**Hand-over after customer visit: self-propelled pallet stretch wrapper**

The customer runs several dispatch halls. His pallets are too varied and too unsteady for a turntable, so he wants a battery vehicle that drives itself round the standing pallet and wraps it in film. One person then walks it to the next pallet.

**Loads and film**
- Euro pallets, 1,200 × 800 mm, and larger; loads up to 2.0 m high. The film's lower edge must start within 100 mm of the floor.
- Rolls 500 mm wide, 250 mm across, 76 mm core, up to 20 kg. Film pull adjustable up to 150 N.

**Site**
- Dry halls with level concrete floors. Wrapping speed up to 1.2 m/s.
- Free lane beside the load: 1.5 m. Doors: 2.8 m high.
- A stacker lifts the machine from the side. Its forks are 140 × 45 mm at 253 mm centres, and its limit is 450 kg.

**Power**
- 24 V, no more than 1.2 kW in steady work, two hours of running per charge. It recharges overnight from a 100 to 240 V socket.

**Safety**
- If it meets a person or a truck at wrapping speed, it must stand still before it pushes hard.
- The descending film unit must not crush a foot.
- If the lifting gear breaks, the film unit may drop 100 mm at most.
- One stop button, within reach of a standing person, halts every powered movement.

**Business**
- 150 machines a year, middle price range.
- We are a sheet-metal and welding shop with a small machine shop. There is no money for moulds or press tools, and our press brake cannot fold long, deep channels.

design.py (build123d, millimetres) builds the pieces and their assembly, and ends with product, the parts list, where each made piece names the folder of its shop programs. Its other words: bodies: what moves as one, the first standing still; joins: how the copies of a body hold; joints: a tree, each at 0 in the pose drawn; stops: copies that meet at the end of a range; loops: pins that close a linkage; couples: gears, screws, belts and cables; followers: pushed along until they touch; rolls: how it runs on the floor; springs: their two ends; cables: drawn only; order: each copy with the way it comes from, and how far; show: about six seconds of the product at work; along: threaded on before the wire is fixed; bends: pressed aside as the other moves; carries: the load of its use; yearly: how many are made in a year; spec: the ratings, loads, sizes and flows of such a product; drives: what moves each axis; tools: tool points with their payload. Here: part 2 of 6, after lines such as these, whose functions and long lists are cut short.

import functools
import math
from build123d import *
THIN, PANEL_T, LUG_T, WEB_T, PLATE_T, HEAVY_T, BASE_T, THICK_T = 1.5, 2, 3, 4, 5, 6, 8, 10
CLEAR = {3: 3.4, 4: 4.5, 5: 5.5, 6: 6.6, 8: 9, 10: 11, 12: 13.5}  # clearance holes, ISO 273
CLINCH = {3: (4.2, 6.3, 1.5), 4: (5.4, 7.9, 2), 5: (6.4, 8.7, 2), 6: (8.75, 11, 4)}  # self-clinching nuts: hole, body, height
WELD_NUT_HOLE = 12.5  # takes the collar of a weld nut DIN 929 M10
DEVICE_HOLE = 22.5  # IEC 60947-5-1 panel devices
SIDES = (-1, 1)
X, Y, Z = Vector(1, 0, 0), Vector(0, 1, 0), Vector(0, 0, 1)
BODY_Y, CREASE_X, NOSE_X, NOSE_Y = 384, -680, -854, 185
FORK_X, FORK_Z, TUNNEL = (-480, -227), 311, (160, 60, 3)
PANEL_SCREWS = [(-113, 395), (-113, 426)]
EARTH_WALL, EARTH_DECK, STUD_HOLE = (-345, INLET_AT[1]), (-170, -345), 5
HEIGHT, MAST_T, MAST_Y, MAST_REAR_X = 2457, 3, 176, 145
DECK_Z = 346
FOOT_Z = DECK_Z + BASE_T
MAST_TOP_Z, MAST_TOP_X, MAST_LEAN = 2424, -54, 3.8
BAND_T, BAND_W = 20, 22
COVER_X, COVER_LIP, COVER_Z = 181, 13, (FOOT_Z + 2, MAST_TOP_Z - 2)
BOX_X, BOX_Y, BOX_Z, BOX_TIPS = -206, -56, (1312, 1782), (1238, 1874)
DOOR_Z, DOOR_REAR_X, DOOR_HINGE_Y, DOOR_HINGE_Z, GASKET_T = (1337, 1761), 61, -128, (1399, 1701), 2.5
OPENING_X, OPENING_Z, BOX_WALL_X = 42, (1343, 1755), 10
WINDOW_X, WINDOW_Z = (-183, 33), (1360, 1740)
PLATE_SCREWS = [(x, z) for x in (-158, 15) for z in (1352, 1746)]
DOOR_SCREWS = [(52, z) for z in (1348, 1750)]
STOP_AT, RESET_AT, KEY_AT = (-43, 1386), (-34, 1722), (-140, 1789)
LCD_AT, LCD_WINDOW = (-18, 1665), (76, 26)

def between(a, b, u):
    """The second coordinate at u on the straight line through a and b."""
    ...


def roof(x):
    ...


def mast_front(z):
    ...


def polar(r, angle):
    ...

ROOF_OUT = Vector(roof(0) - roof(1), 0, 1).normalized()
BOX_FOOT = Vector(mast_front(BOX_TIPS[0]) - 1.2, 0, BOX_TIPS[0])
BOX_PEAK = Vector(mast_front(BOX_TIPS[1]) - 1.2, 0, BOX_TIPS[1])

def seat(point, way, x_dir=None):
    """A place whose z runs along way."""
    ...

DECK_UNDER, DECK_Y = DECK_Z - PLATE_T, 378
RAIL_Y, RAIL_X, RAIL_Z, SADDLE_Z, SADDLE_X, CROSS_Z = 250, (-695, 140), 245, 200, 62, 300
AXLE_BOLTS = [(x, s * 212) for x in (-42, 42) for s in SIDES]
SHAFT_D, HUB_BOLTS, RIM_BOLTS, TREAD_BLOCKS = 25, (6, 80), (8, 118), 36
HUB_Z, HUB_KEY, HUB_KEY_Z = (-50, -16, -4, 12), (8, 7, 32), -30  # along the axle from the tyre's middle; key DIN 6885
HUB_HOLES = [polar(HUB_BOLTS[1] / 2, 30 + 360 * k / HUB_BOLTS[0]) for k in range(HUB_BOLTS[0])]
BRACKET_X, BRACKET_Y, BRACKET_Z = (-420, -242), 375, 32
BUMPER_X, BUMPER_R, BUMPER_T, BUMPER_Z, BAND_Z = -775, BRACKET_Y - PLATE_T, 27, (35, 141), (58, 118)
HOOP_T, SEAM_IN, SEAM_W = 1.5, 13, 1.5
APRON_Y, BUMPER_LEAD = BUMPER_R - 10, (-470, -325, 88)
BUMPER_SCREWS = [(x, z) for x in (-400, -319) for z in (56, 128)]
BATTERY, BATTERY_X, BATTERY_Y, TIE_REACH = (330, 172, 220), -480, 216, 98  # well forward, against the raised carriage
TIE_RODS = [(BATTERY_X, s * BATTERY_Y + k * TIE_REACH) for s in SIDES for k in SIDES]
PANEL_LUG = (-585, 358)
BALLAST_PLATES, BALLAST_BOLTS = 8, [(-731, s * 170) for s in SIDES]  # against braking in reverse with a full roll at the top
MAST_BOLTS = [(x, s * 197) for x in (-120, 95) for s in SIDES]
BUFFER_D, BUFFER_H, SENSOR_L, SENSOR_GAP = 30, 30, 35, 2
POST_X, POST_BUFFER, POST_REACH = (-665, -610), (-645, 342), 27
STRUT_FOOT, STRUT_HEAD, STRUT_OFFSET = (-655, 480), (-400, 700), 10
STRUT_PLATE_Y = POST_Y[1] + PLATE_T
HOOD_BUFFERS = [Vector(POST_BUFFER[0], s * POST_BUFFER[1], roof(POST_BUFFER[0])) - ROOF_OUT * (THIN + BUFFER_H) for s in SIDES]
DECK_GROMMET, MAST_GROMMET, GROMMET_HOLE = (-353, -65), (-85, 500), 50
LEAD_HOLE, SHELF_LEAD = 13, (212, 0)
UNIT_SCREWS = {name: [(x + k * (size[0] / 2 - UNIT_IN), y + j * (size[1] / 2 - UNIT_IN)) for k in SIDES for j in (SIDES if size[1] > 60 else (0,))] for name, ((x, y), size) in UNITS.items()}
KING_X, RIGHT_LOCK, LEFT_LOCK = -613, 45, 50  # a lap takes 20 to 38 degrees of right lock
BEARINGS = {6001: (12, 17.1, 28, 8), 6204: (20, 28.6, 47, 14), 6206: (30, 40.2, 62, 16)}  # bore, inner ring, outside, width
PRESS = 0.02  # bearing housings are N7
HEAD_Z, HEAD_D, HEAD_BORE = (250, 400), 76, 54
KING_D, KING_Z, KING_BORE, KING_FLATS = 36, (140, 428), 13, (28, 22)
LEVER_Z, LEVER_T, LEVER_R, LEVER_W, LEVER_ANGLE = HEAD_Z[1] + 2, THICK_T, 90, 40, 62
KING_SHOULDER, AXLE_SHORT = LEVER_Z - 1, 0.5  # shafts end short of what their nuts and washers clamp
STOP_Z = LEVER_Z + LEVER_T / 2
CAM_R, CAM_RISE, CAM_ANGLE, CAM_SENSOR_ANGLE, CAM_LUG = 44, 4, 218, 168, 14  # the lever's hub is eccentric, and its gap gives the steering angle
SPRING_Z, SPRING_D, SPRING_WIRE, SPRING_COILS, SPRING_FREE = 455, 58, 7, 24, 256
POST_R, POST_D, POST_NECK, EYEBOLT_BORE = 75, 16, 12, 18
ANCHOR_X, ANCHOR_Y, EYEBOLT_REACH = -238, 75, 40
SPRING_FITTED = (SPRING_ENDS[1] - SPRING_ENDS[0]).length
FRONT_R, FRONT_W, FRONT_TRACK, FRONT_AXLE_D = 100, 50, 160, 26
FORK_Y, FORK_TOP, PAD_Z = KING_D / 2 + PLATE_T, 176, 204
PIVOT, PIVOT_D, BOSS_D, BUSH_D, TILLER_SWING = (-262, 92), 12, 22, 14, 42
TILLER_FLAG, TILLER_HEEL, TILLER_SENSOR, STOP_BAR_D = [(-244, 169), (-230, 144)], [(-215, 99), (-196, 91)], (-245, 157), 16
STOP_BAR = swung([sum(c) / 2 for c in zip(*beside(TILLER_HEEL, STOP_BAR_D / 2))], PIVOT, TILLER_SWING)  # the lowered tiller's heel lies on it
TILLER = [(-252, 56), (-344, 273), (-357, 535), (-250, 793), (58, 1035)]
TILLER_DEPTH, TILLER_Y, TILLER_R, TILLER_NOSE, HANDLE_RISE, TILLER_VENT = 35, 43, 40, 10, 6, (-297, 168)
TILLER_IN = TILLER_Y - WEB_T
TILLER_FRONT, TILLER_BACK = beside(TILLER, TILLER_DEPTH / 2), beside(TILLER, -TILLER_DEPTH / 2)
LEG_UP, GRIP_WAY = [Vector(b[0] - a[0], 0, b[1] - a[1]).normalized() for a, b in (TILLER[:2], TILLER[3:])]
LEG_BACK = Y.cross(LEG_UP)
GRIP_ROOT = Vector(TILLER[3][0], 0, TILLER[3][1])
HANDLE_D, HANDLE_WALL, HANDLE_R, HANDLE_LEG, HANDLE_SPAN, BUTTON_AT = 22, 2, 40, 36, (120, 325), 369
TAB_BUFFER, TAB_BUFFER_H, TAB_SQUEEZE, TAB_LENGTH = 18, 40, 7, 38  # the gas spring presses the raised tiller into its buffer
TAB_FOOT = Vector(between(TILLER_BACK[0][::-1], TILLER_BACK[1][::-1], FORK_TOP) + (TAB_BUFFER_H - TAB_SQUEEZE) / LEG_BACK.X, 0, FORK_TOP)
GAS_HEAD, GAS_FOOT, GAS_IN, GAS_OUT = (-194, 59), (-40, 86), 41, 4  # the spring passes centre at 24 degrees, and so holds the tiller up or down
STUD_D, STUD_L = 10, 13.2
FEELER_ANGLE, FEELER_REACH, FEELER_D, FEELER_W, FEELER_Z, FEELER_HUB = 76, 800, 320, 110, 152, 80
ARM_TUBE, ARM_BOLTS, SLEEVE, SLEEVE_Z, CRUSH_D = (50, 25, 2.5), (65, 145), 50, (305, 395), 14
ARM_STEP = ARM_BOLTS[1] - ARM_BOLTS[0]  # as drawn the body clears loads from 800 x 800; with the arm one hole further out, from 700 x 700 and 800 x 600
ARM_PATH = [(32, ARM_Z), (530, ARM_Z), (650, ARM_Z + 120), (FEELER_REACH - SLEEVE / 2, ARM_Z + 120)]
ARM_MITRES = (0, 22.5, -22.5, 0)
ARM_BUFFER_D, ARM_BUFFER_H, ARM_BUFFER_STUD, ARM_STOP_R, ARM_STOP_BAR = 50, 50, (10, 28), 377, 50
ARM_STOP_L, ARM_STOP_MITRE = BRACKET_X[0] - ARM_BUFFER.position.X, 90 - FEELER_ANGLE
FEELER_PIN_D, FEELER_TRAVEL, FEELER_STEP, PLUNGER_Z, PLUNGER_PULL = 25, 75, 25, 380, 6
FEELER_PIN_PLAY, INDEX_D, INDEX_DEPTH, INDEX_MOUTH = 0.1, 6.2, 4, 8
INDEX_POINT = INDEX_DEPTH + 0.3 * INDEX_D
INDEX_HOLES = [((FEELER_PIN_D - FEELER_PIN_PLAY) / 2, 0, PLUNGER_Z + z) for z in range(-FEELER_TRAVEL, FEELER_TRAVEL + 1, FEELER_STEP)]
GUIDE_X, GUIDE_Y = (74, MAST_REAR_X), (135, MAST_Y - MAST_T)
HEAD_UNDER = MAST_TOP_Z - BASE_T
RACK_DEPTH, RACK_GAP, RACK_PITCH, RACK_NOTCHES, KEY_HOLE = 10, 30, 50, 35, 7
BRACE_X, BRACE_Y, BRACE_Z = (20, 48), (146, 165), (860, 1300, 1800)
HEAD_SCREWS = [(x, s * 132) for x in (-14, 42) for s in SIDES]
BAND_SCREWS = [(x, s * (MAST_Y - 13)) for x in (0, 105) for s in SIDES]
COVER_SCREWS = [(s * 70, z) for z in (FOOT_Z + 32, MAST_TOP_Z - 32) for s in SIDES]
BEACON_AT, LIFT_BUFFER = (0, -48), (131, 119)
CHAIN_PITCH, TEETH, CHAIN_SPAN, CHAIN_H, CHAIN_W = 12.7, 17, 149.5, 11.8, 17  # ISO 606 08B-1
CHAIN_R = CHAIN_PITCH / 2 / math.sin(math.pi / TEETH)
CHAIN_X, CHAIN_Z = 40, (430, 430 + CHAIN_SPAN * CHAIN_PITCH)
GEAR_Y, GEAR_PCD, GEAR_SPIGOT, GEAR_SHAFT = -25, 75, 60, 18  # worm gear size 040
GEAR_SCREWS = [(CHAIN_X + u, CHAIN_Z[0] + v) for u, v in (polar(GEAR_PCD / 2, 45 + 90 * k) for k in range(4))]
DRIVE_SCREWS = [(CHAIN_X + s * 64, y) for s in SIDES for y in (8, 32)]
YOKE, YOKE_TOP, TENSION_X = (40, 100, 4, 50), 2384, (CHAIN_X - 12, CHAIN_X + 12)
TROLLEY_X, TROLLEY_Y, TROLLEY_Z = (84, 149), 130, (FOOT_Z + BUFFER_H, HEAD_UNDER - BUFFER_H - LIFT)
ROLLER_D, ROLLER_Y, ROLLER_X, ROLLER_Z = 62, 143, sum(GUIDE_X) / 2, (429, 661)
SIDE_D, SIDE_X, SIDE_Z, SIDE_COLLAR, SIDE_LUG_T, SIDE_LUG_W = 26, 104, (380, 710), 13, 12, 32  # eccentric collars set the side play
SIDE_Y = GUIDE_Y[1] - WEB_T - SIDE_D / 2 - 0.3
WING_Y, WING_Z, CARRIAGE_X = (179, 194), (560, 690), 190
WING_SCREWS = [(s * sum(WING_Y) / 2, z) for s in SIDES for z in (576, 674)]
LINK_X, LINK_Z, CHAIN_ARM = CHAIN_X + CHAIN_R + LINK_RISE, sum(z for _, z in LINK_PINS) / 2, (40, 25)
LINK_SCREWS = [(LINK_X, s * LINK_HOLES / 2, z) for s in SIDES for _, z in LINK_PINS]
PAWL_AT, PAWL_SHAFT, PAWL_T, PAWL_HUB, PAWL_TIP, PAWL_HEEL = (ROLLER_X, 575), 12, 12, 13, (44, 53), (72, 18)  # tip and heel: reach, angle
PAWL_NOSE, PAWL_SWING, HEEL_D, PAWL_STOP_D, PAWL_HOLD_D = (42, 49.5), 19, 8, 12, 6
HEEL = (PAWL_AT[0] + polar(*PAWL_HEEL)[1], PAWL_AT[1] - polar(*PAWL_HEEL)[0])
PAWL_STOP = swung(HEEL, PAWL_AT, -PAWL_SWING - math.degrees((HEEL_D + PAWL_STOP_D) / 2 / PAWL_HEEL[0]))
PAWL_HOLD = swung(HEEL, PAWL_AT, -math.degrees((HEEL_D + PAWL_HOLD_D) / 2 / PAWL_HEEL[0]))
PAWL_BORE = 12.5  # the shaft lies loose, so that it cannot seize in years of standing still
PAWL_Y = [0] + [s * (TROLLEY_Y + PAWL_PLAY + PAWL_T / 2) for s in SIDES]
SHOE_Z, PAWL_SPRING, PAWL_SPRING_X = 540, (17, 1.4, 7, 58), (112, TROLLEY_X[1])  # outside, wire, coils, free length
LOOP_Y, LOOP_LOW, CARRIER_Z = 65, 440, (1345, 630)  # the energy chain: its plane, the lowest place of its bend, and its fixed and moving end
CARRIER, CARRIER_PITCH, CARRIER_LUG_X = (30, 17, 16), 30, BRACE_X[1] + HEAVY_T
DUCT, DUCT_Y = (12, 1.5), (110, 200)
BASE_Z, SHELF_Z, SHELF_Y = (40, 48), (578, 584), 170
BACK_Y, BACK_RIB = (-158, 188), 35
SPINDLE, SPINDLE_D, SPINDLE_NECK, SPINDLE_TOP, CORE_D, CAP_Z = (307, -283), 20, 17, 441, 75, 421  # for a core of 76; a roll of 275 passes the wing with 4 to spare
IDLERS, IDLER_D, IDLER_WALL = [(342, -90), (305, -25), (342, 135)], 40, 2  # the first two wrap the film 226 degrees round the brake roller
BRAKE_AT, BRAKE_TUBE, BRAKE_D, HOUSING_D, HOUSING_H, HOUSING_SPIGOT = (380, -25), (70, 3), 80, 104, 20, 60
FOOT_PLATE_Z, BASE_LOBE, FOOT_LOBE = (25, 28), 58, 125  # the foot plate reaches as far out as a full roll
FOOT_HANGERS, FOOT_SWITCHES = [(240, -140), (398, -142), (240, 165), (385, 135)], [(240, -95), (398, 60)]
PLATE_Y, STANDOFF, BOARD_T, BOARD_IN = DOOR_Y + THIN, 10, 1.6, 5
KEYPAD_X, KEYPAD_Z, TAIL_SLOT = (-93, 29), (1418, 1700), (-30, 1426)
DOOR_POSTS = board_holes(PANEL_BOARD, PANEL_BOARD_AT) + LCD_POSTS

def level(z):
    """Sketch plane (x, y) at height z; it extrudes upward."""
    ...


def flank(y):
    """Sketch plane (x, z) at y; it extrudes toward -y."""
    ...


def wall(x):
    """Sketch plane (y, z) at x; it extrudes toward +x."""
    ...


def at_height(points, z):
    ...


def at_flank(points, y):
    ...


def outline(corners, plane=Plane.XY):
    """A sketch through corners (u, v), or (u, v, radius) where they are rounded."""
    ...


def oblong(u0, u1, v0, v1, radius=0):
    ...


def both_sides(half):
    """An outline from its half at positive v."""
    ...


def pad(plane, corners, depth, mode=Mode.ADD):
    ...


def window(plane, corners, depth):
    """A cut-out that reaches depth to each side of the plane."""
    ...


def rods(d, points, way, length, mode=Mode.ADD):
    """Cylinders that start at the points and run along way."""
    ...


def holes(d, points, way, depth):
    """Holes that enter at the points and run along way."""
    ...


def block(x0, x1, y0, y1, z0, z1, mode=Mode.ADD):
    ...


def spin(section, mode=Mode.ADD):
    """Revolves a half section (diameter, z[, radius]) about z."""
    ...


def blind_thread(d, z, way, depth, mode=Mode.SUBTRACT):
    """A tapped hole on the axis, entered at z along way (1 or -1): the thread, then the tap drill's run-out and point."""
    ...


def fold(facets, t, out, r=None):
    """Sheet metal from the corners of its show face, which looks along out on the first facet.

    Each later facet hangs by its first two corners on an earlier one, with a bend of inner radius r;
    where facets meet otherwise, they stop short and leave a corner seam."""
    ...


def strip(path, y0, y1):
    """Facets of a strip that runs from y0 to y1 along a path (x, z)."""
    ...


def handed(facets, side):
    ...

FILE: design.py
def make_upper_gusset():
    slope = lambda x: between((BOX_X, BOX_Z[1]), (BOX_PEAK.X, BOX_PEAK.Z), x) - 2
    x0, z0 = BOX_X + THIN, OPENING_Z[1] - 2
    with BuildPart() as part:
        pad(flank(-MAST_Y + THIN), [(x0, z0), (mast_front(z0), z0), (BOX_PEAK.X + 1, slope(BOX_PEAK.X + 1)), (x0, slope(x0), 2)], THIN)
        holes(DEVICE_HOLE, [(KEY_AT[0], -MAST_Y, KEY_AT[1])], Y, THIN)
    return part.part


def make_lower_gusset():
    slope = lambda x: between((BOX_X, BOX_Z[0]), (BOX_FOOT.X, BOX_FOOT.Z), x) + 2.2
    x0, z0 = BOX_X + THIN, OPENING_Z[0] + 2
    with BuildPart() as part:
        pad(flank(-MAST_Y + THIN), [(x0, z0), (mast_front(z0), z0), (BOX_FOOT.X + 1, slope(BOX_FOOT.X + 1)), (x0, slope(x0), 2)], THIN)
    return part.part


def make_door_gasket():
    x0, (z0, z1), (z2, z3) = BOX_X + 8, DOOR_Z, OPENING_Z
    with BuildPart() as part:
        pad(flank(PLATE_Y + GASKET_T), [(x0, z0), (DOOR_REAR_X, z0, 2), (DOOR_REAR_X, z1, 2), (x0, z1), (x0, z3), (OPENING_X, z3, 2), (OPENING_X, z2, 2), (x0, z2)], GASKET_T)
        holes(10.5, at_flank(DOOR_SCREWS, PLATE_Y), Y, GASKET_T)  # for the spacers that set its squeeze
    return part.part


def make_keypad_plate():
    plane, (x, z), (w, h) = flank(PLATE_Y + PANEL_T), LCD_AT, LCD_WINDOW
    with BuildPart() as part:
        pad(plane, oblong(WINDOW_X[0] - 10, OPENING_X - 1, OPENING_Z[0] + 0.5, OPENING_Z[1] - 0.5, 3), PANEL_T)
        window(plane, oblong(x - w / 2, x + w / 2, z - h / 2, z + h / 2, 1), 3)
        window(plane, oblong(TAIL_SLOT[0] - 13, TAIL_SLOT[0] + 13, TAIL_SLOT[1] - 2, TAIL_SLOT[1] + 2, 1.5), 3)
        for d, points in ((DEVICE_HOLE, [STOP_AT, RESET_AT]), (CLINCH[4][0], PLATE_SCREWS), (CLINCH[3][0], DOOR_POSTS)):
            holes(d, [(x, PLATE_Y, z) for x, z in points], Y, PANEL_T)
    return part.part


def make_light_band():
    x0, x1, y = MAST_TOP_X + 1, MAST_REAR_X, MAST_Y
    with BuildPart() as part:
        pad(level(MAST_TOP_Z), oblong(x0, x1, -y, y, 3), BAND_T)
        pad(level(MAST_TOP_Z), oblong(x0 + BAND_W, x1 - BAND_W, BAND_W - y, y - BAND_W, 8), BAND_T, Mode.SUBTRACT)
        holes(CLEAR[5], [(x, y, MAST_TOP_Z) for x, y in BAND_SCREWS], Z, BAND_T)
    return part.part


def make_panel_lug():
    reach = BODY_Y - PANEL_T - PANEL_LUG[1]
    with BuildPart() as part:
        pad(level(0), [(-15, reach), (-15, -12, 6), (15, -12, 6), (15, reach)], LUG_T)
        holes(CLEAR[6], [(0, 0, 0)], Z, LUG_T)
    return part.part


def make_strut_lug():
    (x, z), under = STRUT_HEAD, lambda x: roof(x) - THIN / ROOF_OUT.Z
    with BuildPart() as part:
        pad(flank(STRUT_PLATE_Y), [(x - 55, under(x - 55)), (x - 10, z - 14, 10), (x + 16, z - 14, 10), (x + 30, under(x + 30))], WEB_T)
        holes(CLEAR[6], [(x, STRUT_PLATE_Y, z)], -Y, WEB_T)
    return part.part


# ---------------------------------------------------------------- chassis
def make_deck():
    rear = 115
    with BuildPart() as part:
        pad(level(DECK_UNDER), both_sides([(-790, 205, 20), (-672, DECK_Y, 10), (rear, DECK_Y, 10), (rear, RAIL_Y + 40, 10), (RAIL_X[1] + 10, RAIL_Y + 8, 10)]), PLATE_T)
        for d, points in ((HEAD_D + 0.4, [(KING_X, 0)]), (GROMMET_HOLE, [DECK_GROMMET]), (CLEAR[10], BALLAST_BOLTS), (WELD_NUT_HOLE, MAST_BOLTS + TIE_RODS + DRIVE_SCREWS), (STUD_HOLE, [EARTH_DECK]),
                          (CLINCH[6][0], [(PANEL_LUG[0], s * PANEL_LUG[1]) for s in SIDES]), (4, sum(UNIT_SCREWS.values(), []))):
            holes(d, [(x, y, DECK_Z) for x, y in points], -Z, PLATE_T)
    return part.part


def box_tube(w, h, t, length):
    """Rectangular hollow section along z, w along x."""
    with BuildPart() as part:
        with BuildSketch():
            RectangleRounded(w, h, 2 * t)
            RectangleRounded(w - 2 * t, h - 2 * t, t, mode=Mode.SUBTRACT)
        extrude(amount=length)
    return part.part


def round_tube(d, t, length):
    with BuildPart() as part:
        with BuildSketch():
            Circle(d / 2)
            Circle(d / 2 - t, mode=Mode.SUBTRACT)
        extrude(amount=length)
    return part.part


def make_fork_tunnel():
    return box_tube(*TUNNEL, 2 * DECK_Y)


def rail(side):
    """Notched for both tunnels, with a flange that carries the transaxle."""
    under, reach = FORK_Z - TUNNEL[1] / 2, TUNNEL[0] / 2 + 0.3
    notches = [p for x in FORK_X[::-1] for p in ((x + reach, DECK_UNDER), (x + reach, under), (x - reach, under), (x - reach, DECK_UNDER))]
    web = [(-SADDLE_X, SADDLE_Z), (SADDLE_X, SADDLE_Z), (SADDLE_X, SADDLE_Z + 20), (RAIL_X[1], CROSS_Z), (RAIL_X[1], DECK_UNDER), *notches,
           (RAIL_X[0], DECK_UNDER), (RAIL_X[0], CROSS_Z), (-590, RAIL_Z), (-110, RAIL_Z), (-SADDLE_X, SADDLE_Z + 20)]
    flange = [(-SADDLE_X, RAIL_Y), (SADDLE_X, RAIL_Y), (SADDLE_X, RAIL_Y - 60), (-SADDLE_X, RAIL_Y - 60)]
    with BuildPart() as part:
        fold(handed([[(x, RAIL_Y, z) for x, z in web], [(x, y, SADDLE_Z) for x, y in flange]], side), PLATE_T, Y * side)
        holes(WELD_NUT_HOLE, [(x, y, SADDLE_Z) for x, y in AXLE_BOLTS if y * side > 0], Z, PLATE_T)
    return part.part


def make_left_rail():
    return rail(-1)


def make_right_rail():
    return rail(1)


def make_cross_member():
    with BuildPart() as part:
        pad(wall(0), oblong(PLATE_T - RAIL_Y, RAIL_Y - PLATE_T, CROSS_Z, DECK_UNDER), PLATE_T)
    return part.part


def bumper_bracket(side):
    (x0, x1), z0, z1, y = BRACKET_X, BRACKET_Z, FORK_Z - TUNNEL[1] / 2, BRACKET_Y
    with BuildPart() as part:
        fold(handed([[(x1, y, z0), (x1, y, z1), (x0, y, z1), (x0, y, z0)], [(x1, y, z0), (x1, y, z1), (x1, y - 90, z1), (x1, y - 40, z0)]], side), PLATE_T, Y * side)
        holes(CLEAR[6], [(x, side * y, z) for x, z in BUMPER_SCREWS], Y * -side, PLATE_T)
    return part.part


def make_left_bumper_bracket():
    return bumper_bracket(-1)


def make_right_bumper_bracket():
    return bumper_bracket(1)


def make_apron():
    """Ties the bumper's brackets together and shields the transaxle."""
    step = BUMPER_Z[1] + 6
    top, slot = FORK_Z - TUNNEL[1] / 2, (RAIL_Y + 0.1, RAIL_Y - PLATE_T - 0.1)
    half = [(APRON_Y, BRACKET_Z, 6), (APRON_Y, step, 4), (BUMPER_R, step), (BUMPER_R, top), (slot[0], top), (slot[0], RAIL_Z), (slot[1], RAIL_Z), (slot[1], top)]
    with BuildPart() as part:
        pad(wall(BRACKET_X[0]), half + [(-c[0], *c[1:]) for c in half[::-1]], LUG_T)
        holes(LEAD_HOLE, [(BRACKET_X[0], *BUMPER_LEAD[1:])], X, LUG_T)  # for the bumper's lead
    return part.part


def hoop(inner, outer, end):
    """The bumper's plan: a half circle with two straight legs."""
    with BuildSketch() as plan:
        for radius, mode in ((outer, Mode.ADD), (inner, Mode.SUBTRACT)):
            with BuildLine():
                CenterArc((BUMPER_X, 0), radius, 90, 180)
                Polyline((BUMPER_X, -radius), (end, -radius), (end, radius), (BUMPER_X, radius))
            make_face(mode=mode)
    return plan.sketch


def make_bumper_band():
    """Spring steel: it gives 200 under 150 N, at 850 MPa, and comes back."""
    end, (z0, z1) = BUMPER_SCREWS[-1][0] + 18, (BUMPER_SCREWS[0][1] - 11, BUMPER_SCREWS[1][1] + 11)
    with BuildPart() as part:
        extrude(level(z0) * hoop(BUMPER_R - HOOP_T, BUMPER_R, end), amount=z1 - z0, dir=Z)
        for edge, z in zip((z0, z1), BAND_Z):
            far = 2 * edge - z
            window(flank(0), [(BRACKET_X[0], edge), (BRACKET_X[0] - 25, z), (-1200, z), (-1200, far), (BRACKET_X[0], far)], BUMPER_R + 5)
        for s in SIDES:
            holes(CLEAR[6], [(x, s * BUMPER_R, z) for x, z in BUMPER_SCREWS], Y * -s, HOOP_T)
        holes(LEAD_HOLE, [(BUMPER_LEAD[0], -BUMPER_R, BUMPER_LEAD[2])], Y, HOOP_T)  # for the pad's lead
    return part.part


def make_bumper_pad():
    """Its cover is sewn along both edges and across both ends."""
    face, end, (z0, z1) = BUMPER_R + BUMPER_T, BRACKET_X[0] - 1, BUMPER_Z
    with BuildPart() as part:
        extrude(level(z0) * hoop(BUMPER_R, face, end), amount=z1 - z0, dir=Z)
        fillet([e for e in part.edges() if e.length > 200 and max(abs(v.Y) for v in e.vertices()) > BUMPER_R + 1], 9)
        for z in (z0 + SEAM_IN, z1 - SEAM_IN - SEAM_W):
            extrude(level(z) * hoop(face - 1, face + 1, end - SEAM_IN), amount=SEAM_W, dir=Z, mode=Mode.SUBTRACT)
        for s in SIDES:
            block(end - SEAM_IN - SEAM_W, end - SEAM_IN, s * (face - 1), s * (face + 1), z0 + SEAM_IN, z1 - SEAM_IN, Mode.SUBTRACT)
    return part.part


def make_battery_cleat():
    """Takes one end of a battery."""
    y = BATTERY[1] / 2 + 0.5
    with BuildPart() as part:
        pad(level(0), both_sides([(12, y + 8, 4), (-25, y + 8, 4), (-25, y), (0.5, y)]), PLATE_T)
    return part.part


def make_battery_bar():
    with BuildPart() as part:
        with BuildSketch():
            RectangleRounded(40, 2 * TIE_REACH + 28, 8)
            with Locations((0, -TIE_REACH), (0, TIE_REACH)):
                Circle(CLEAR[10] / 2, mode=Mode.SUBTRACT)
        extrude(amount=PLATE_T)
    return part.part


def make_ballast_plate():
    """Lies in the nose, round the steering's front stop and clear of its lever."""
    with BuildPart() as part:
        pad(level(0), both_sides([(-786, 200, 15), (-718, 300, 10), (-676, 300, 10), (-676, 110, 5), (-746, 110, 5)]), THICK_T)
        holes(CLEAR[10], at_height(BALLAST_BOLTS, 0), Z, THICK_T)
    return part.part


def make_hood_post():
    """Its flange lies parallel to the roof and carries a buffer; the right one also anchors the gas strut."""
    top = [(x, 0, roof(x) - (THIN + BUFFER_H) / ROOF_OUT.Z) for x in POST_X]
    with BuildPart() as part:
        fold([[*top, (POST_X[1], 0, DECK_Z), (POST_X[0], 0, DECK_Z)], [*top, *[(x, POST_REACH + 16, z) for x, _, z in top[::-1]]]], PLATE_T, -Y)
        holes(8, [(HOOD_BUFFERS[0].X, POST_REACH, HOOD_BUFFERS[0].Z)], -ROOF_OUT, PLATE_T)
        holes(CLEAR[6], [(STRUT_FOOT[0], 0, STRUT_FOOT[1])], Y, PLATE_T)
    return part.part


def make_panel_bracket():
    x, top = PANEL_SCREWS[1]
    with BuildPart() as part:
        pad(flank(WEB_T / 2), [(x - 30, DECK_UNDER), (x + 30, DECK_UNDER), (x + 15, top + 15, 8), (x - 15, top + 15, 8)], WEB_T)
        holes(CLINCH[6][0], [(x, WEB_T / 2, z) for x, z in PANEL_SCREWS], -Y, WEB_T)
    return part.part


def make_steering_head():
    (z0, z1), (_, _, d, w) = HEAD_Z, BEARINGS[6206]
    seat_d, h = d - PRESS, z1 - z0
    with BuildPart() as part:
        spin([(d + 1.5, 0), (HEAD_D - 2, 0), (HEAD_D, 1), (HEAD_D, h - 1), (HEAD_D - 2, h), (d + 1.5, h), (seat_d, h - 0.75), (seat_d, h - w),
              (HEAD_BORE, h - w), (HEAD_BORE, w), (seat_d, w), (seat_d, 0.75)])
    return part.part


def make_steering_stop():
    with BuildPart() as part:
        pad(wall(0), [(-20, DECK_Z), (20, DECK_Z), (20, STOP_Z + 16, 8), (-20, STOP_Z + 16, 8)], THICK_T)
        holes(8, [(0, 0, STOP_Z)], X, THICK_T)
    return part.part


def make_stop_gusset():
    with BuildPart() as part:
        pad(flank(HEAVY_T / 2), [(THICK_T, DECK_Z), (48, DECK_Z), (48, DECK_Z + 8), (THICK_T + 8, STOP_Z - 10), (THICK_T, STOP_Z - 10)], HEAVY_T)
    return part.part


def make_arm_stop():
    """Stands on the apron, at the edge of the right bumper bracket; its mitred end faces the feeler's arm and carries the buffer."""
    half, face = ARM_STOP_BAR / 2, Plane((0, 0, ARM_STOP_L), z_dir=Z.rotate(Axis.Y, ARM_STOP_MITRE))
    with BuildPart() as part:
        block(-half, half, -half, half, 0, ARM_STOP_L + half)
        split(bisect_by=face, keep=Keep.BOTTOM)
        holes(ARM_BUFFER_STUD[0], [face.origin], -face.z_dir, ARM_STOP_L + half)
    return part.part


def make_cam_lug():
    with BuildPart() as part:
        pad(wall(CAM_LUG), [(-16, DECK_Z), (16, DECK_Z), (16, STOP_Z + 16, 8), (-16, STOP_Z + 16, 8)], WEB_T)
        holes(12, [(CAM_LUG, 0, STOP_Z)], X, WEB_T)
    return part.part


def make_spring_anchor():
    """A short angle that stands on the deck, so that its second leg takes the spring's moment."""
    y0, y1, top = ANCHOR_Y - 22, ANCHOR_Y + 35, SPRING_Z + 20
    with BuildPart() as part:
        fold([[(ANCHOR_X, y1, DECK_Z), (ANCHOR_X, y1, top), (ANCHOR_X, y0, top), (ANCHOR_X, y0, DECK_Z)],
              [(ANCHOR_X, y1, DECK_Z), (ANCHOR_X, y1, top), (ANCHOR_X - 32, y1, top), (ANCHOR_X - 60, y1, DECK_Z)]], PLATE_T, X)
        holes(CLEAR[10], [(ANCHOR_X, ANCHOR_Y, SPRING_Z)], -X, PLATE_T)
    return part.part


def make_wheel_hub():
    z0, z1, z2, z3 = HUB_Z
    with BuildPart() as part:
        spin([(SHAFT_D + 1, z0), (48, z0), (50, z0 + 1), (50, z1), (98, z1), (100, z1 + 1), (100, z2 - 1), (98, z2), (44.9, z2), (44.9, z3 - 1), (43, z3),
              (SHAFT_D + 1, z3), (SHAFT_D, z3 - 0.5), (SHAFT_D, z0 + 0.5)])
        block(0, SHAFT_D / 2 + 3.3, -HUB_KEY[0] / 2, HUB_KEY[0] / 2, z0, z3, Mode.SUBTRACT)  # keyway DIN 6885
        holes(8, [(x, y, z2) for x, y in HUB_HOLES], -Z, z2 - z1)
    return part.part


# ---------------------------------------------------------------- steering, tiller and feeler
def make_kingpin():
    """Hollow for the tiller's cable; the lever sits on two flats under a fine nut."""
    (z0, z1), d, (neck, flats), top = KING_Z, BEARINGS[6206][0], KING_FLATS, LEVER_Z + LEVER_T - 0.5
    with BuildPart() as part:
        spin([(KING_BORE, z0), (KING_D - 2, z0), (KING_D, z0 + 1), (KING_D, HEAD_Z[0]), (d, HEAD_Z[0]), (d, KING_SHOULDER - 0.5), (d - 1, KING_SHOULDER), (neck, KING_SHOULDER), (neck, top - 0.5), (neck - 1, top),
              (17.6, top), (17.6, top + 3.15), (20, top + 3.15), (20, z1 - 1.2), (17.6, z1), (KING_BORE, z1)])
        for s in SIDES:
            block(-neck, neck, s * flats / 2, s * neck, KING_SHOULDER, top, Mode.SUBTRACT)
    return part.part


def bearing_spacer(number, outside, span):
    """Lies between the inner rings of two bearings whose outer faces are span apart."""
    d, h = BEARINGS[number][0], span - 2 * BEARINGS[number][3]
    with BuildPart() as part:
        spin([(d + 2, 0), (outside - 0.6, 0), (outside, 0.3), (outside, h - 0.3), (outside - 0.6, h), (d + 2, h), (d + 1, h - 0.5), (d + 1, 0.5)])
    return part.part


def make_kingpin_spacer():
    return bearing_spacer(6206, 38, HEAD_Z[1] - HEAD_Z[0])


def make_front_spacer():
    return bearing_spacer(6204, 26, FRONT_W)


def make_feeler_spacer():
    return bearing_spacer(6204, 26, FEELER_HUB)


def make_steering_lever():
    with BuildPart() as part:
        with BuildSketch():
            with Locations(polar(CAM_RISE, CAM_ANGLE)):
                Circle(CAM_R)
            with Locations(((LEVER_R + 20) / 2, 0)):
                RectangleRounded(LEVER_R + 20, LEVER_W, 5)
            with BuildSketch(mode=Mode.SUBTRACT):
                Circle(KING_FLATS[0] / 2 + 0.1)
                Rectangle(40, KING_FLATS[1] + 0.2, mode=Mode.INTERSECT)
            with Locations((POST_R, 0)):
                Circle(POST_NECK / 2 + 0.1, mode=Mode.SUBTRACT)
        extrude(amount=LEVER_T)
    return part.part


def make_spring_post():
    z, neck, groove = SPRING_Z - LEVER_Z - LEVER_T, POST_NECK, SPRING_WIRE / 2 + 0.75
    with BuildPart() as part:
        spin([(0, 1 - LEVER_T), (neck - 1, 1 - LEVER_T), (neck, 1.5 - LEVER_T), (neck, 0), (POST_D, 0), (POST_D, z - groove), (neck, z - groove), (neck, z + groove), (POST_D, z + groove),
              (POST_D, z + 21), (POST_D - 2, z + 22), (0, z + 22)])
    return part.part


def make_steering_spring():
    """A hook at each end; the coils are drawn as a plain tube"""
    r = (SPRING_D - SPRING_WIRE) / 2
    with BuildPart() as part:
        spin(oblong(SPRING_D - 2 * SPRING_WIRE, SPRING_D, 2 * r - 2, SPRING_FITTED - 2 * r + 2))
        for z, way in ((r, 1), (SPRING_FITTED - r, -1)):
            with BuildSketch(Plane((r, 0, z))):
                Circle(SPRING_WIRE / 2)
            revolve(axis=Axis((0, 0, z), Y * way), revolution_arc=265)
            rods(SPRING_WIRE - 0.4, [(-r, 0, z + way * (r + 0.5))], X, r - 2)
        rods(2 * SPRING_D, [(0, 0, 0)], Z, SPRING_FITTED, Mode.INTERSECT)
    return part.part


def make_steering_cheek():
    (x, z), front = PIVOT, TILLER_SENSOR[0] - 13
    low, nose_x = z - 19, x - 19
    with BuildPart() as part:
        pad(flank(PLATE_T / 2), [(nose_x, low, 18), (20, low, 20), (40, 110, 20), (30, PAD_Z), (-30, PAD_Z), (-40, FORK_TOP), (front, FORK_TOP, 6), (front, z + 30, 10), (nose_x, z + 12, 14)], PLATE_T)
        for d, point in ((FRONT_AXLE_D + 0.3, (0, FRONT_R)), (BOSS_D + 0.3, PIVOT), (STOP_BAR_D + 0.3, STOP_BAR), (CLEAR[6], GAS_FOOT), (12, TILLER_SENSOR)):
            holes(d, at_flank([point], PLATE_T / 2), -Y, PLATE_T)
    return part.part


def make_stop_bar():
    """Stops the lowered tiller by its heel, and the raised one by its flag once the buffer has given one more degree."""
    with BuildPart() as part:
        Cylinder(STOP_BAR_D / 2, 2 * TILLER_Y + 4)
    return part.part


def make_steering_bridge():
    """Closes the cheeks on top; its tab carries the tiller's buffer."""
    tip = TAB_FOOT + LEG_UP * TAB_LENGTH
    with BuildPart() as part:
        fold(strip([(-42, FORK_TOP), (TAB_FOOT.X, TAB_FOOT.Z), (tip.X, tip.Z)], 2 - FORK_Y, FORK_Y - 2), HEAVY_T, -Z)
        holes(8, [TAB_FOOT + LEG_UP * TAB_BUFFER], LEG_BACK, HEAVY_T)
    return part.part


def make_front_axle():
    shoulder_z, end, d = (FRONT_TRACK - FRONT_W) / 2, (FRONT_TRACK + FRONT_W) / 2 - AXLE_SHORT, BEARINGS[6204][0]
    with BuildPart() as part:
        spin(both_sides([(0, end), (d - 1.5, end), (d, end - 0.75), (d, shoulder_z), (FRONT_AXLE_D, shoulder_z)]))
        for s in SIDES:
            blind_thread(8, s * end, -s, 18)
    return part.part


def make_pivot_boss():
    return round_tube(BOSS_D, (BOSS_D - BUSH_D) / 2, 2 * TILLER_IN - 2.4)


def make_tiller_pin():
    """Lies in the reamed holes of both cheeks; the screws only keep it there."""
    with BuildPart() as part:
        Cylinder((PIVOT_D - 0.05) / 2, 2 * TILLER_Y)
        chamfer(part.edges().filter_by(GeomType.CIRCLE), 0.5)
        for s in SIDES:
            blind_thread(6, s * TILLER_Y, -s, 17)
    return part.part


def make_eye_stud():
    """Carries a gas spring's eye; a screw through the plate draws it tight."""
    with BuildPart() as part:
        spin([(6, 0), (STUD_D - 0.7, 0), (STUD_D - 0.1, 0.3), (STUD_D - 0.1, STUD_L), (14, STUD_L), (14, STUD_L + 1.5), (6, STUD_L + 1.5)])
    return part.part


def make_tiller_cheek():
    back, front = [lambda z, p=p: (between(p[0][::-1], p[1][::-1], z), z) for p in (TILLER_BACK, TILLER_FRONT)]
    lugs = [back(153), *[(*p, 4) for p in TILLER_FLAG], back(132), back(89), *[(*p, 4) for p in TILLER_HEEL], (-175, 55, 12), (-193, 41, 10), (-226, 55, 8), (-240, 44, 6), (*front(44), 6)]
    with BuildPart() as part:
        pad(flank(WEB_T / 2), [*[(*p, TILLER_R) for p in TILLER_FRONT[1:4]], (*TILLER_FRONT[4], TILLER_NOSE), (*TILLER_BACK[4], TILLER_NOSE), *[(*p, 2) for p in TILLER_BACK[3:0:-1]], *lugs], WEB_T)
        for d, points in ((PIVOT_D, [PIVOT]), (CLEAR[6], [GAS_HEAD, TILLER[0]]), (5, [TILLER_VENT])):
            holes(d, at_flank(points, WEB_T / 2), -Y, WEB_T)
        holes(16, [GRIP_ROOT + GRIP_WAY * BUTTON_AT + Y * WEB_T / 2], -Y, WEB_T)
    return part.part


def tiller_web(edge, start, out, r):
    path = [(between(edge[0][::-1], edge[1][::-1], start), start), *edge[1:4], (edge[4][0] - TILLER_NOSE * GRIP_WAY.X, edge[4][1] - TILLER_NOSE * GRIP_WAY.Z)]
    with BuildPart() as part:
        fold(strip(path, -TILLER_IN, TILLER_IN), PANEL_T, out, r)
    return part.part


def make_tiller_front():
    return tiller_web(TILLER_FRONT, 136, -X, TILLER_R - PANEL_T)


def make_tiller_back():
    return tiller_web(TILLER_BACK, 150, X, PANEL_T)


def make_tiller_cap():
    with BuildPart() as part:
        with BuildSketch():
            Rectangle(TILLER_DEPTH - 1, 2 * TILLER_IN)
        extrude(amount=PANEL_T)
    return part.part


def make_handle():
    (x0, x1), y = HANDLE_SPAN, HANDLE_LEG + HANDLE_R
    with BuildPart() as part:
        with BuildLine():
            FilletPolyline((x0, 0), (x0, y), (x1, y), (x1, 0), radius=HANDLE_R)
        with BuildSketch(Plane((x0, 0, 0), z_dir=Y)):
            Circle(HANDLE_D / 2)
            Circle(HANDLE_D / 2 - HANDLE_WALL, mode=Mode.SUBTRACT)
        sweep()
    return part.part

def make_arm_pad():
    """Three holes, for two reaches of the feeler."""
    last = ARM_BOLTS[1] + ARM_STEP
    with BuildPart() as part:
        pad(level(PAD_Z), both_sides([(-32, 45, 25), (ARM_BOLTS[1], 45), (last + 18, 25, 12)]), THICK_T)
        holes(KING_D + 0.3, [(0, 0, PAD_Z)], Z, THICK_T)
        holes(8, [(x, 0, PAD_Z) for x in (*ARM_BOLTS, last)], Z, THICK_T)
    return part.part


def arm_tube(k):
    """One length of the cranked arm along z, x upward, mitred where it meets the next."""
    length, (w, h, t) = math.dist(*ARM_PATH[k:k + 2]), ARM_TUBE
    with BuildPart() as part:
        add(Pos(0, 0, -h) * box_tube(h, w, t, length + 2 * h))
        split(bisect_by=Plane.XY.rotated((0, -ARM_MITRES[k], 0)), keep=Keep.TOP)
        split(bisect_by=Plane((0, 0, length), z_dir=Z.rotate(Axis.Y, ARM_MITRES[k + 1])), keep=Keep.BOTTOM)
        if k == 0:
            holes(CRUSH_D + 0.25, [(h / 2, 0, x - ARM_PATH[0][0]) for x in ARM_BOLTS], -X, h)
    return part.part


def make_inner_arm():
    return arm_tube(0)


def make_arm_crank():
    return arm_tube(1)


def make_outer_arm():
    return arm_tube(2)


def make_crush_tube():
    return round_tube(CRUSH_D, (CRUSH_D - CLEAR[8]) / 2, ARM_TUBE[1])


def make_feeler_sleeve():
    with BuildPart() as part:
        block(-SLEEVE / 2, SLEEVE / 2, -SLEEVE / 2, SLEEVE / 2, *SLEEVE_Z)
        holes(FEELER_PIN_D, [(0, 0, SLEEVE_Z[0])], Z, SLEEVE_Z[1] - SLEEVE_Z[0])
        holes(12, [(SLEEVE / 2, 0, PLUNGER_Z)], -X, SLEEVE / 2)
    return part.part


def make_feeler_pin():
    """The wheel's seat, a collar that ends the way up, and a countersunk index hole for each height, on the side that the arm's swing does not stress."""
    z0, z1, d, seat_d = FEELER_Z - FEELER_HUB / 2 + AXLE_SHORT, FEELER_Z + FEELER_HUB / 2, FEELER_PIN_D - FEELER_PIN_PLAY, BEARINGS[6204][0]
    collar, top = SLEEVE_Z[0] - FEELER_TRAVEL, SLEEVE_Z[1] + FEELER_TRAVEL
    index = [(0, 0), (0, INDEX_MOUTH / 2), ((INDEX_D - INDEX_MOUTH) / 2, INDEX_D / 2), (-INDEX_DEPTH, INDEX_D / 2), (-INDEX_POINT, 0)]
    with BuildPart() as part:
        spin([(0, z0), (seat_d - 1.5, z0), (seat_d, z0 + 0.75), (seat_d, z1), (28, z1), (28, collar), (d, collar), (d, top - 1), (d - 2, top), (0, top)])
        blind_thread(8, z0, 1, 18)
        blind_thread(8, top, -1, 18)
        for mouth in INDEX_HOLES:
            revolve(outline(index, Plane(mouth)), Axis(mouth, X), mode=Mode.SUBTRACT)
    return part.part


# ---------------------------------------------------------------- mast frame and lift
def make_mast_foot():
    with BuildPart() as part:
        pad(level(DECK_Z), both_sides([(-203, 218, 12), (MAST_REAR_X + 7, 218, 12), (MAST_REAR_X + 7, MAST_Y, 4), (COVER_X - PANEL_T, MAST_Y, 4)]), BASE_T)
        pad(level(DECK_Z), oblong(-140, 128, -108, 108, 12), BASE_T, Mode.SUBTRACT)
        holes(CLEAR[10], [(x, y, DECK_Z) for x, y in MAST_BOLTS], Z, BASE_T)
        holes(8, [(LIFT_BUFFER[0], s * LIFT_BUFFER[1], DECK_Z) for s in SIDES], Z, BASE_T)
    return part.part


def make_mast_guide():
    """A channel that opens toward -y; the rollers run on its flanges, the side rollers on its web.

    The front flange is notched as a rack for the pawls. With the trolley half way up, a key sets the side rollers through the hole in the rear one."""
    half, depth, h = (GUIDE_X[1] - GUIDE_X[0]) / 2, GUIDE_Y[1] - GUIDE_Y[0], HEAD_UNDER - FOOT_Z
    flange = lambda s: [(s * half, 0, 0), (s * half, 0, h), (s * half, -depth, h), (s * half, -depth, 0)]
    with BuildPart() as part:
        fold([flange(-1)[:2] + flange(1)[1::-1], flange(-1), flange(1)], WEB_T, Y)
        with BuildSketch(wall(-half)):
            with Locations((-depth, h / 2)), GridLocations(0, RACK_PITCH, 1, RACK_NOTCHES):
                RectangleRounded(2 * RACK_DEPTH, RACK_GAP, 1)
        extrude(amount=WEB_T, mode=Mode.SUBTRACT)
        holes(KEY_HOLE, [(half, SIDE_Y - GUIDE_Y[1], h / 2)], -X, WEB_T)
    return part.part


def make_guide_brace():
    """Ties the guides together against the side rollers; it passes between the chain's strands."""
    (x0, x1), (y0, y1) = BRACE_X, BRACE_Y
    with BuildPart() as part:
        pad(level(0), both_sides([(x0, y1, 15), (GUIDE_X[0], y1), (GUIDE_X[0], y0), (x1, y0 - 30, 10)]), HEAVY_T)
    return part.part


def make_carrier_lug():
    with BuildPart() as part:
        pad(wall(BRACE_X[1]), oblong(LOOP_Y - 25, LOOP_Y + 25, BRACE_Z[1] - 6, CARRIER_Z[0] + 18, 4), HEAVY_T)
        holes(4, [(BRACE_X[1], LOOP_Y + s * CARRIER_PITCH / 2, CARRIER_Z[0]) for s in SIDES], X, HEAVY_T)
    return part.part


def make_mast_collar():
    x0, y = mast_front(HEAD_UNDER) + MAST_T + 0.1, GUIDE_Y[1]
    with BuildPart() as part:
        pad(level(HEAD_UNDER - BASE_T), both_sides([(x0, y, 5), (GUIDE_X[0], y), (GUIDE_X[0], 80), (-22, 80, 10)]), BASE_T)
        holes(8, [(x, y, HEAD_UNDER) for x, y in HEAD_SCREWS], -Z, BASE_T)
    return part.part


def make_cover_lug():
    with BuildPart() as part:
        pad(wall(COVER_X - PANEL_T - HEAVY_T), [(-90, FOOT_Z), (90, FOOT_Z), (90, COVER_SCREWS[0][1] + 14, 8), (-90, COVER_SCREWS[0][1] + 14, 8)], HEAVY_T)
        holes(6, [(COVER_X - PANEL_T, y, z) for y, z in COVER_SCREWS[:2]], -X, HEAVY_T)
    return part.part


def make_sensor_lug():
    with BuildPart() as part:
        pad(wall(0), [(-16, -16, 8), (42, -16), (42, 16), (-16, 16, 8)], LUG_T)
        holes(12, [(0, 0, 0)], X, LUG_T)
    return part.part


def make_mast_head():
    """Closes the guides, carries the top sprocket, and holds the rear cover by its flange."""
    x0, x1, y, z = MAST_TOP_X + MAST_T + 1, COVER_X - PANEL_T, GUIDE_Y[1] - 0.5, MAST_TOP_Z
    rear = y - 3
    top = both_sides([(x0, y - 4), (x0 + 4, y), (MAST_REAR_X, y), (MAST_REAR_X + 3, rear), (x1, rear)])
    with BuildPart() as part:
        fold([[(x, y, z) for x, y in top], [(x1, rear, z), (x1, -rear, z), (x1, -rear, z - 46), (x1, rear, z - 46)]], BASE_T, Z, r=12)
        for d, points in ((CLEAR[8], HEAD_SCREWS + [(x, 0) for x in TENSION_X]), (8, [(LIFT_BUFFER[0], s * LIFT_BUFFER[1]) for s in SIDES]), (5, BAND_SCREWS), (10, [BEACON_AT])):
            holes(d, [(x, y, z) for x, y in points], -Z, BASE_T)
        holes(6, [(x1, y, z) for y, z in COVER_SCREWS[2:]], -X, BASE_T)
    return part.part


def make_eye_boss():
    """The eye lifts the mast alone, 125 kg; the machine is lifted by its fork tunnels."""
    with BuildPart() as part:
        spin(oblong(10, 30, 0, HEIGHT - THIN - MAST_TOP_Z))
    return part.part


def make_sprocket_yoke():
    w, h, t, length = YOKE
    with BuildPart() as part:
        add(seat((CHAIN_X - length / 2, 0, YOKE_TOP - h / 2), X, Y) * box_tube(w, h, t, length))
        holes(12.5, [(CHAIN_X, -w / 2, CHAIN_Z[1])], Y, w)
        holes(8, [(x, 0, YOKE_TOP) for x in TENSION_X], -Z, t)
    return part.part


def make_drive_bracket():
    x0, x1, top = CHAIN_X - 78, CHAIN_X + 78, CHAIN_Z[0] + 48
    with BuildPart() as part:
        fold([[(x, GEAR_Y, z) for x, z in ((x0, DECK_Z), (x1, DECK_Z), (x1, DECK_Z + 30), (x1 - 32, top), (x0 + 32, top), (x0, DECK_Z + 30))],
              [(x0, GEAR_Y, DECK_Z), (x1, GEAR_Y, DECK_Z), (x1, 46, DECK_Z), (x0, 46, DECK_Z)]], PLATE_T, -Y)
        holes(GEAR_SPIGOT + 0.3, [(CHAIN_X, GEAR_Y, CHAIN_Z[0])], Y, PLATE_T)
        holes(CLEAR[6], [(x, GEAR_Y, z) for x, z in GEAR_SCREWS], Y, PLATE_T)
        holes(CLEAR[10], [(x, y, DECK_Z) for x, y in DRIVE_SCREWS], Z, PLATE_T)
    return part.part


def make_trolley_plate():
    """Runs in the slot between mast and rear cover, and reaches out of it on both sides."""
    z0, z1 = TROLLEY_Z[0], WING_Z[1]
    half = [(TROLLEY_Y + 6, z0, 6), (TROLLEY_Y + 6, WING_Z[0] - 25, 10), (WING_Y[0] - 12, WING_Z[0], 10), (WING_Y[1], WING_Z[0]), (WING_Y[1], z1)]
    with BuildPart() as part:
        pad(wall(TROLLEY_X[1]), half + [(-c[0], *c[1:]) for c in half[::-1]], HEAVY_T)
        for s in SIDES:
            window(wall(TROLLEY_X[1]), oblong(s * 28, s * 92, z0 + 40, WING_Z[0] - 34, 15), 10)
        holes(8, [(TROLLEY_X[1], 0, SHOE_Z)], X, HEAVY_T)
        holes(4, [(TROLLEY_X[1], LOOP_Y + s * CARRIER_PITCH / 2, CARRIER_Z[1]) for s in SIDES], X, HEAVY_T)
    return part.part


def make_trolley_side():
    """A horn at each end carries a side roller and leaves its nut free. While the chain is off, a pin in the small hole holds the pawls back."""
    (x0, x1), horn, reach = TROLLEY_X, (SIDE_X - SIDE_LUG_T, SIDE_X + 8), SIDE_LUG_W / 2
    ends = [[(x0, z - s * reach, 4), (horn[0], z - s * reach), (horn[0], z + s * reach), (horn[1], z + s * reach, 4), (horn[1], end), (x1, end)] for s, z, end in zip(SIDES, SIDE_Z, TROLLEY_Z)]
    with BuildPart() as part:
        pad(flank(BASE_T / 2), ends[0] + ends[1][::-1], BASE_T)
        for d, points in ((16.2, [(ROLLER_X, z) for z in ROLLER_Z]), (PAWL_BORE, [PAWL_AT]), (PAWL_STOP_D + 0.2, [PAWL_STOP]), (PAWL_HOLD_D, [PAWL_HOLD])):
            holes(d, at_flank(points, BASE_T / 2), -Y, BASE_T)
    return part.part


def make_pawl_stop():
    with BuildPart() as part:
        rods(PAWL_STOP_D, [(0, 0, 0)], Z, BASE_T + PAWL_T)
    return part.part


def make_cable_duct():
    """Takes the carriage's cable through the slot."""
    return round_tube(*DUCT, DUCT_Y[1] - DUCT_Y[0])


def make_trolley_wing():
    half, x0 = (WING_Y[1] - WING_Y[0]) / 2, TROLLEY_X[1] + HEAVY_T
    with BuildPart() as part:
        block(x0, CARRIAGE_X, -half, half, *WING_Z)
        holes(8, [(CARRIAGE_X, 0, z) for _, z in WING_SCREWS[:2]], -X, CARRIAGE_X - x0)
    return part.part


def make_roller_pin():
    d, w, z = BEARINGS[6204][0], BEARINGS[6204][3] - AXLE_SHORT, ROLLER_Y - TROLLEY_Y
    with BuildPart() as part:
        spin([(0, 1 - BASE_T), (15, 1 - BASE_T), (16, 1.5 - BASE_T), (16, 0), (26, 0), (26, z), (d, z), (d, z + w - 0.5), (d - 1, z + w), (0, z + w)])
        blind_thread(8, z + w, -1, 18)
    return part.part


def make_trolley_roller():
    """It cannot creep off its bearing: its shoulder stops it one way, the trolley's side the other."""
    _, _, d, w = BEARINGS[6204]
    z0, z1 = TROLLEY_Y - ROLLER_Y + 1, w + 3
    with BuildPart() as part:
        spin([(40, z0), (ROLLER_D - 3, z0), (ROLLER_D, z0 + 1.5), (ROLLER_D, z1 - 1.5), (ROLLER_D - 3, z1), (d + 1.9, z1), (d - 0.1, z1 - 1), (d - 0.1, 0), (40, 0)])
    return part.part


def make_side_roller_lug():
    reach, half = SIDE_Y - TROLLEY_Y, SIDE_LUG_W / 2
    with BuildPart() as part:
        pad(level(-SIDE_LUG_T), [(-reach, -half), (11, -half, 10), (11, half, 10), (-reach, half)], SIDE_LUG_T)
        holes(SIDE_COLLAR, [(0, 0, 0)], -Z, SIDE_LUG_T)
    return part.part


def make_chain_arm():
    w, h = CHAIN_ARM
    with BuildPart() as part:
        block(LINK_X, TROLLEY_X[1], -w / 2, w / 2, LINK_Z - h / 2, LINK_Z + h / 2)
        for point in LINK_SCREWS:
            with BuildPart(mode=Mode.PRIVATE) as drill:
                blind_thread(4, 0, 1, 10, Mode.ADD)
            add(seat(point, X) * drill.part, mode=Mode.SUBTRACT)
    return part.part


def pawl_hub(t, limb):
    """A plate with a pinned hub round the pawls' shaft, and a limb (x, z) below it."""
    (x, z), r = PAWL_AT, PAWL_HUB
    pad(flank(t / 2), [(x - r, z - 5), (x - r, z + r, 8), (x + r, z + r, 8), (x + r, z - r), *limb], t)
    holes(PAWL_SHAFT, [(x, t / 2, z)], -Y, t)
    holes(4, [(x - r, 0, z)], X, 2 * r)


def make_pawl():
    """If the chain goes slack its nose swings into the guide's rack and lands flat on a tooth, and its heel meets the stop; the carriage drops one pitch at most."""
    (x, z), r = PAWL_AT, HEEL_D / 2
    tip, nose_top = [(x - u, z - v) for u, v in (polar(*PAWL_TIP), polar(*PAWL_NOSE))]
    throat = (x, tip[1] + (x - tip[0]) * math.tan(math.radians(PAWL_SWING)), 4)
    u, v = polar(r, PAWL_HEEL[1])
    with BuildPart() as part:
        pawl_hub(PAWL_T, [(HEEL[0] + u, HEEL[1] + v), (HEEL[0] - u, HEEL[1] - v), throat, tip, nose_top])
        rods(HEEL_D, at_flank([HEEL], PAWL_T / 2), -Y, PAWL_T)
    return part.part


def make_pawl_shoe():
    """Leans on the chain just above its link, where the carriage's weight keeps it taut and so holds the pawls off; its peg takes their spring."""
    x, z, chain = PAWL_SPRING_X[0], SHOE_Z, CHAIN_X + CHAIN_R + CHAIN_H / 2
    with BuildPart() as part:
        pawl_hub(THICK_T, [(x, z + 14), (x, z + 4), (x + 6, z + 4), (x + 6, z - 4), (x, z - 4), (x, z - 12, 3), (chain + 6, z - 12, 3), (chain, z - 3), (chain, z), (chain + 6, z + 10)])
    return part.part


def make_pawl_shaft():
    length = 2 * PAWL_Y[-1] + PAWL_T
    with BuildPart() as part:
        Cylinder(PAWL_SHAFT / 2, length)
        holes(4, [(-PAWL_SHAFT / 2, 0, y) for y in PAWL_Y], X, PAWL_SHAFT)
    return part.part


def make_pawl_spring():
    return round_tube(*PAWL_SPRING[:2], PAWL_SPRING_X[1] - PAWL_SPRING_X[0])  # the coils are drawn as a plain tube


# ---------------------------------------------------------------- film carriage
def carriage_plan(r):
    """r: the radius of the lobe round the spindle."""
    x, y = SPINDLE
    return [(CARRIAGE_X, WING_Y[1], 4), (CARRIAGE_X, -165, 4), (x - r, -190, 20), (x - r, y - r, r - 2), (x + r, y - r, r - 2), (x + r, -185, 20), (421, -158, 10), (429, -25, 60), (419, 160, 20), (377, WING_Y[1], 20)]


def make_carriage_base():
    with BuildPart() as part:
        pad(level(BASE_Z[0]), carriage_plan(BASE_LOBE), BASE_T)
        for d, points in ((CLEAR[8], [SPINDLE, BRAKE_AT]), (CLEAR[6], IDLERS), (CLEAR[8], FOOT_HANGERS), (12, FOOT_SWITCHES)):
            holes(d, [(x, y, BASE_Z[0]) for x, y in points], Z, BASE_T)
    return part.part


def make_foot_plate():
    """Covers all of the base and of a full roll, and passes the screw heads under it. It hangs loosely enough to tilt: pushed anywhere, it opens a switch within 5 of its 12 of travel."""
    with BuildPart() as part:
        pad(level(FOOT_PLATE_Z[0]), carriage_plan(FOOT_LOBE), LUG_T)
        for d, points in ((6.2, FOOT_HANGERS), (18, [SPINDLE, BRAKE_AT]), (14, IDLERS)):
            holes(d, at_height(points, FOOT_PLATE_Z[0]), Z, LUG_T)
    return part.part


def make_carriage_back():
    y, (z0, z1), (left, right) = WING_Y[1] + 2, WING_Z, BACK_Y
    with BuildPart() as part:
        pad(wall(CARRIAGE_X), [(left, BASE_Z[1]), (right, BASE_Z[1]), (right, z0 - 20), (y, z0), (y, z1, 6), (-y, z1, 6), (-y, z0, 6), (left, z0 - 10, 10)], PLATE_T)
        window(wall(CARRIAGE_X), oblong(-95, 125, 120, 500, 25), 10)
        holes(CLEAR[8], [(CARRIAGE_X, y, z) for y, z in WING_SCREWS], X, PLATE_T)
    return part.part


def make_back_rib():
    """Carries the overhung base up to the wing's screws, so that the carriage's foot stays off the mast."""
    x0, x1, top = CARRIAGE_X + PLATE_T, CARRIAGE_X + PLATE_T + BACK_RIB, WING_Z[1] - 5
    with BuildPart() as part:
        pad(flank(PLATE_T), [(x0, BASE_Z[1]), (x1, BASE_Z[1]), (x1, top - 60, 10), (x0 + 10, top, 4), (x0, top)], PLATE_T)
    return part.part
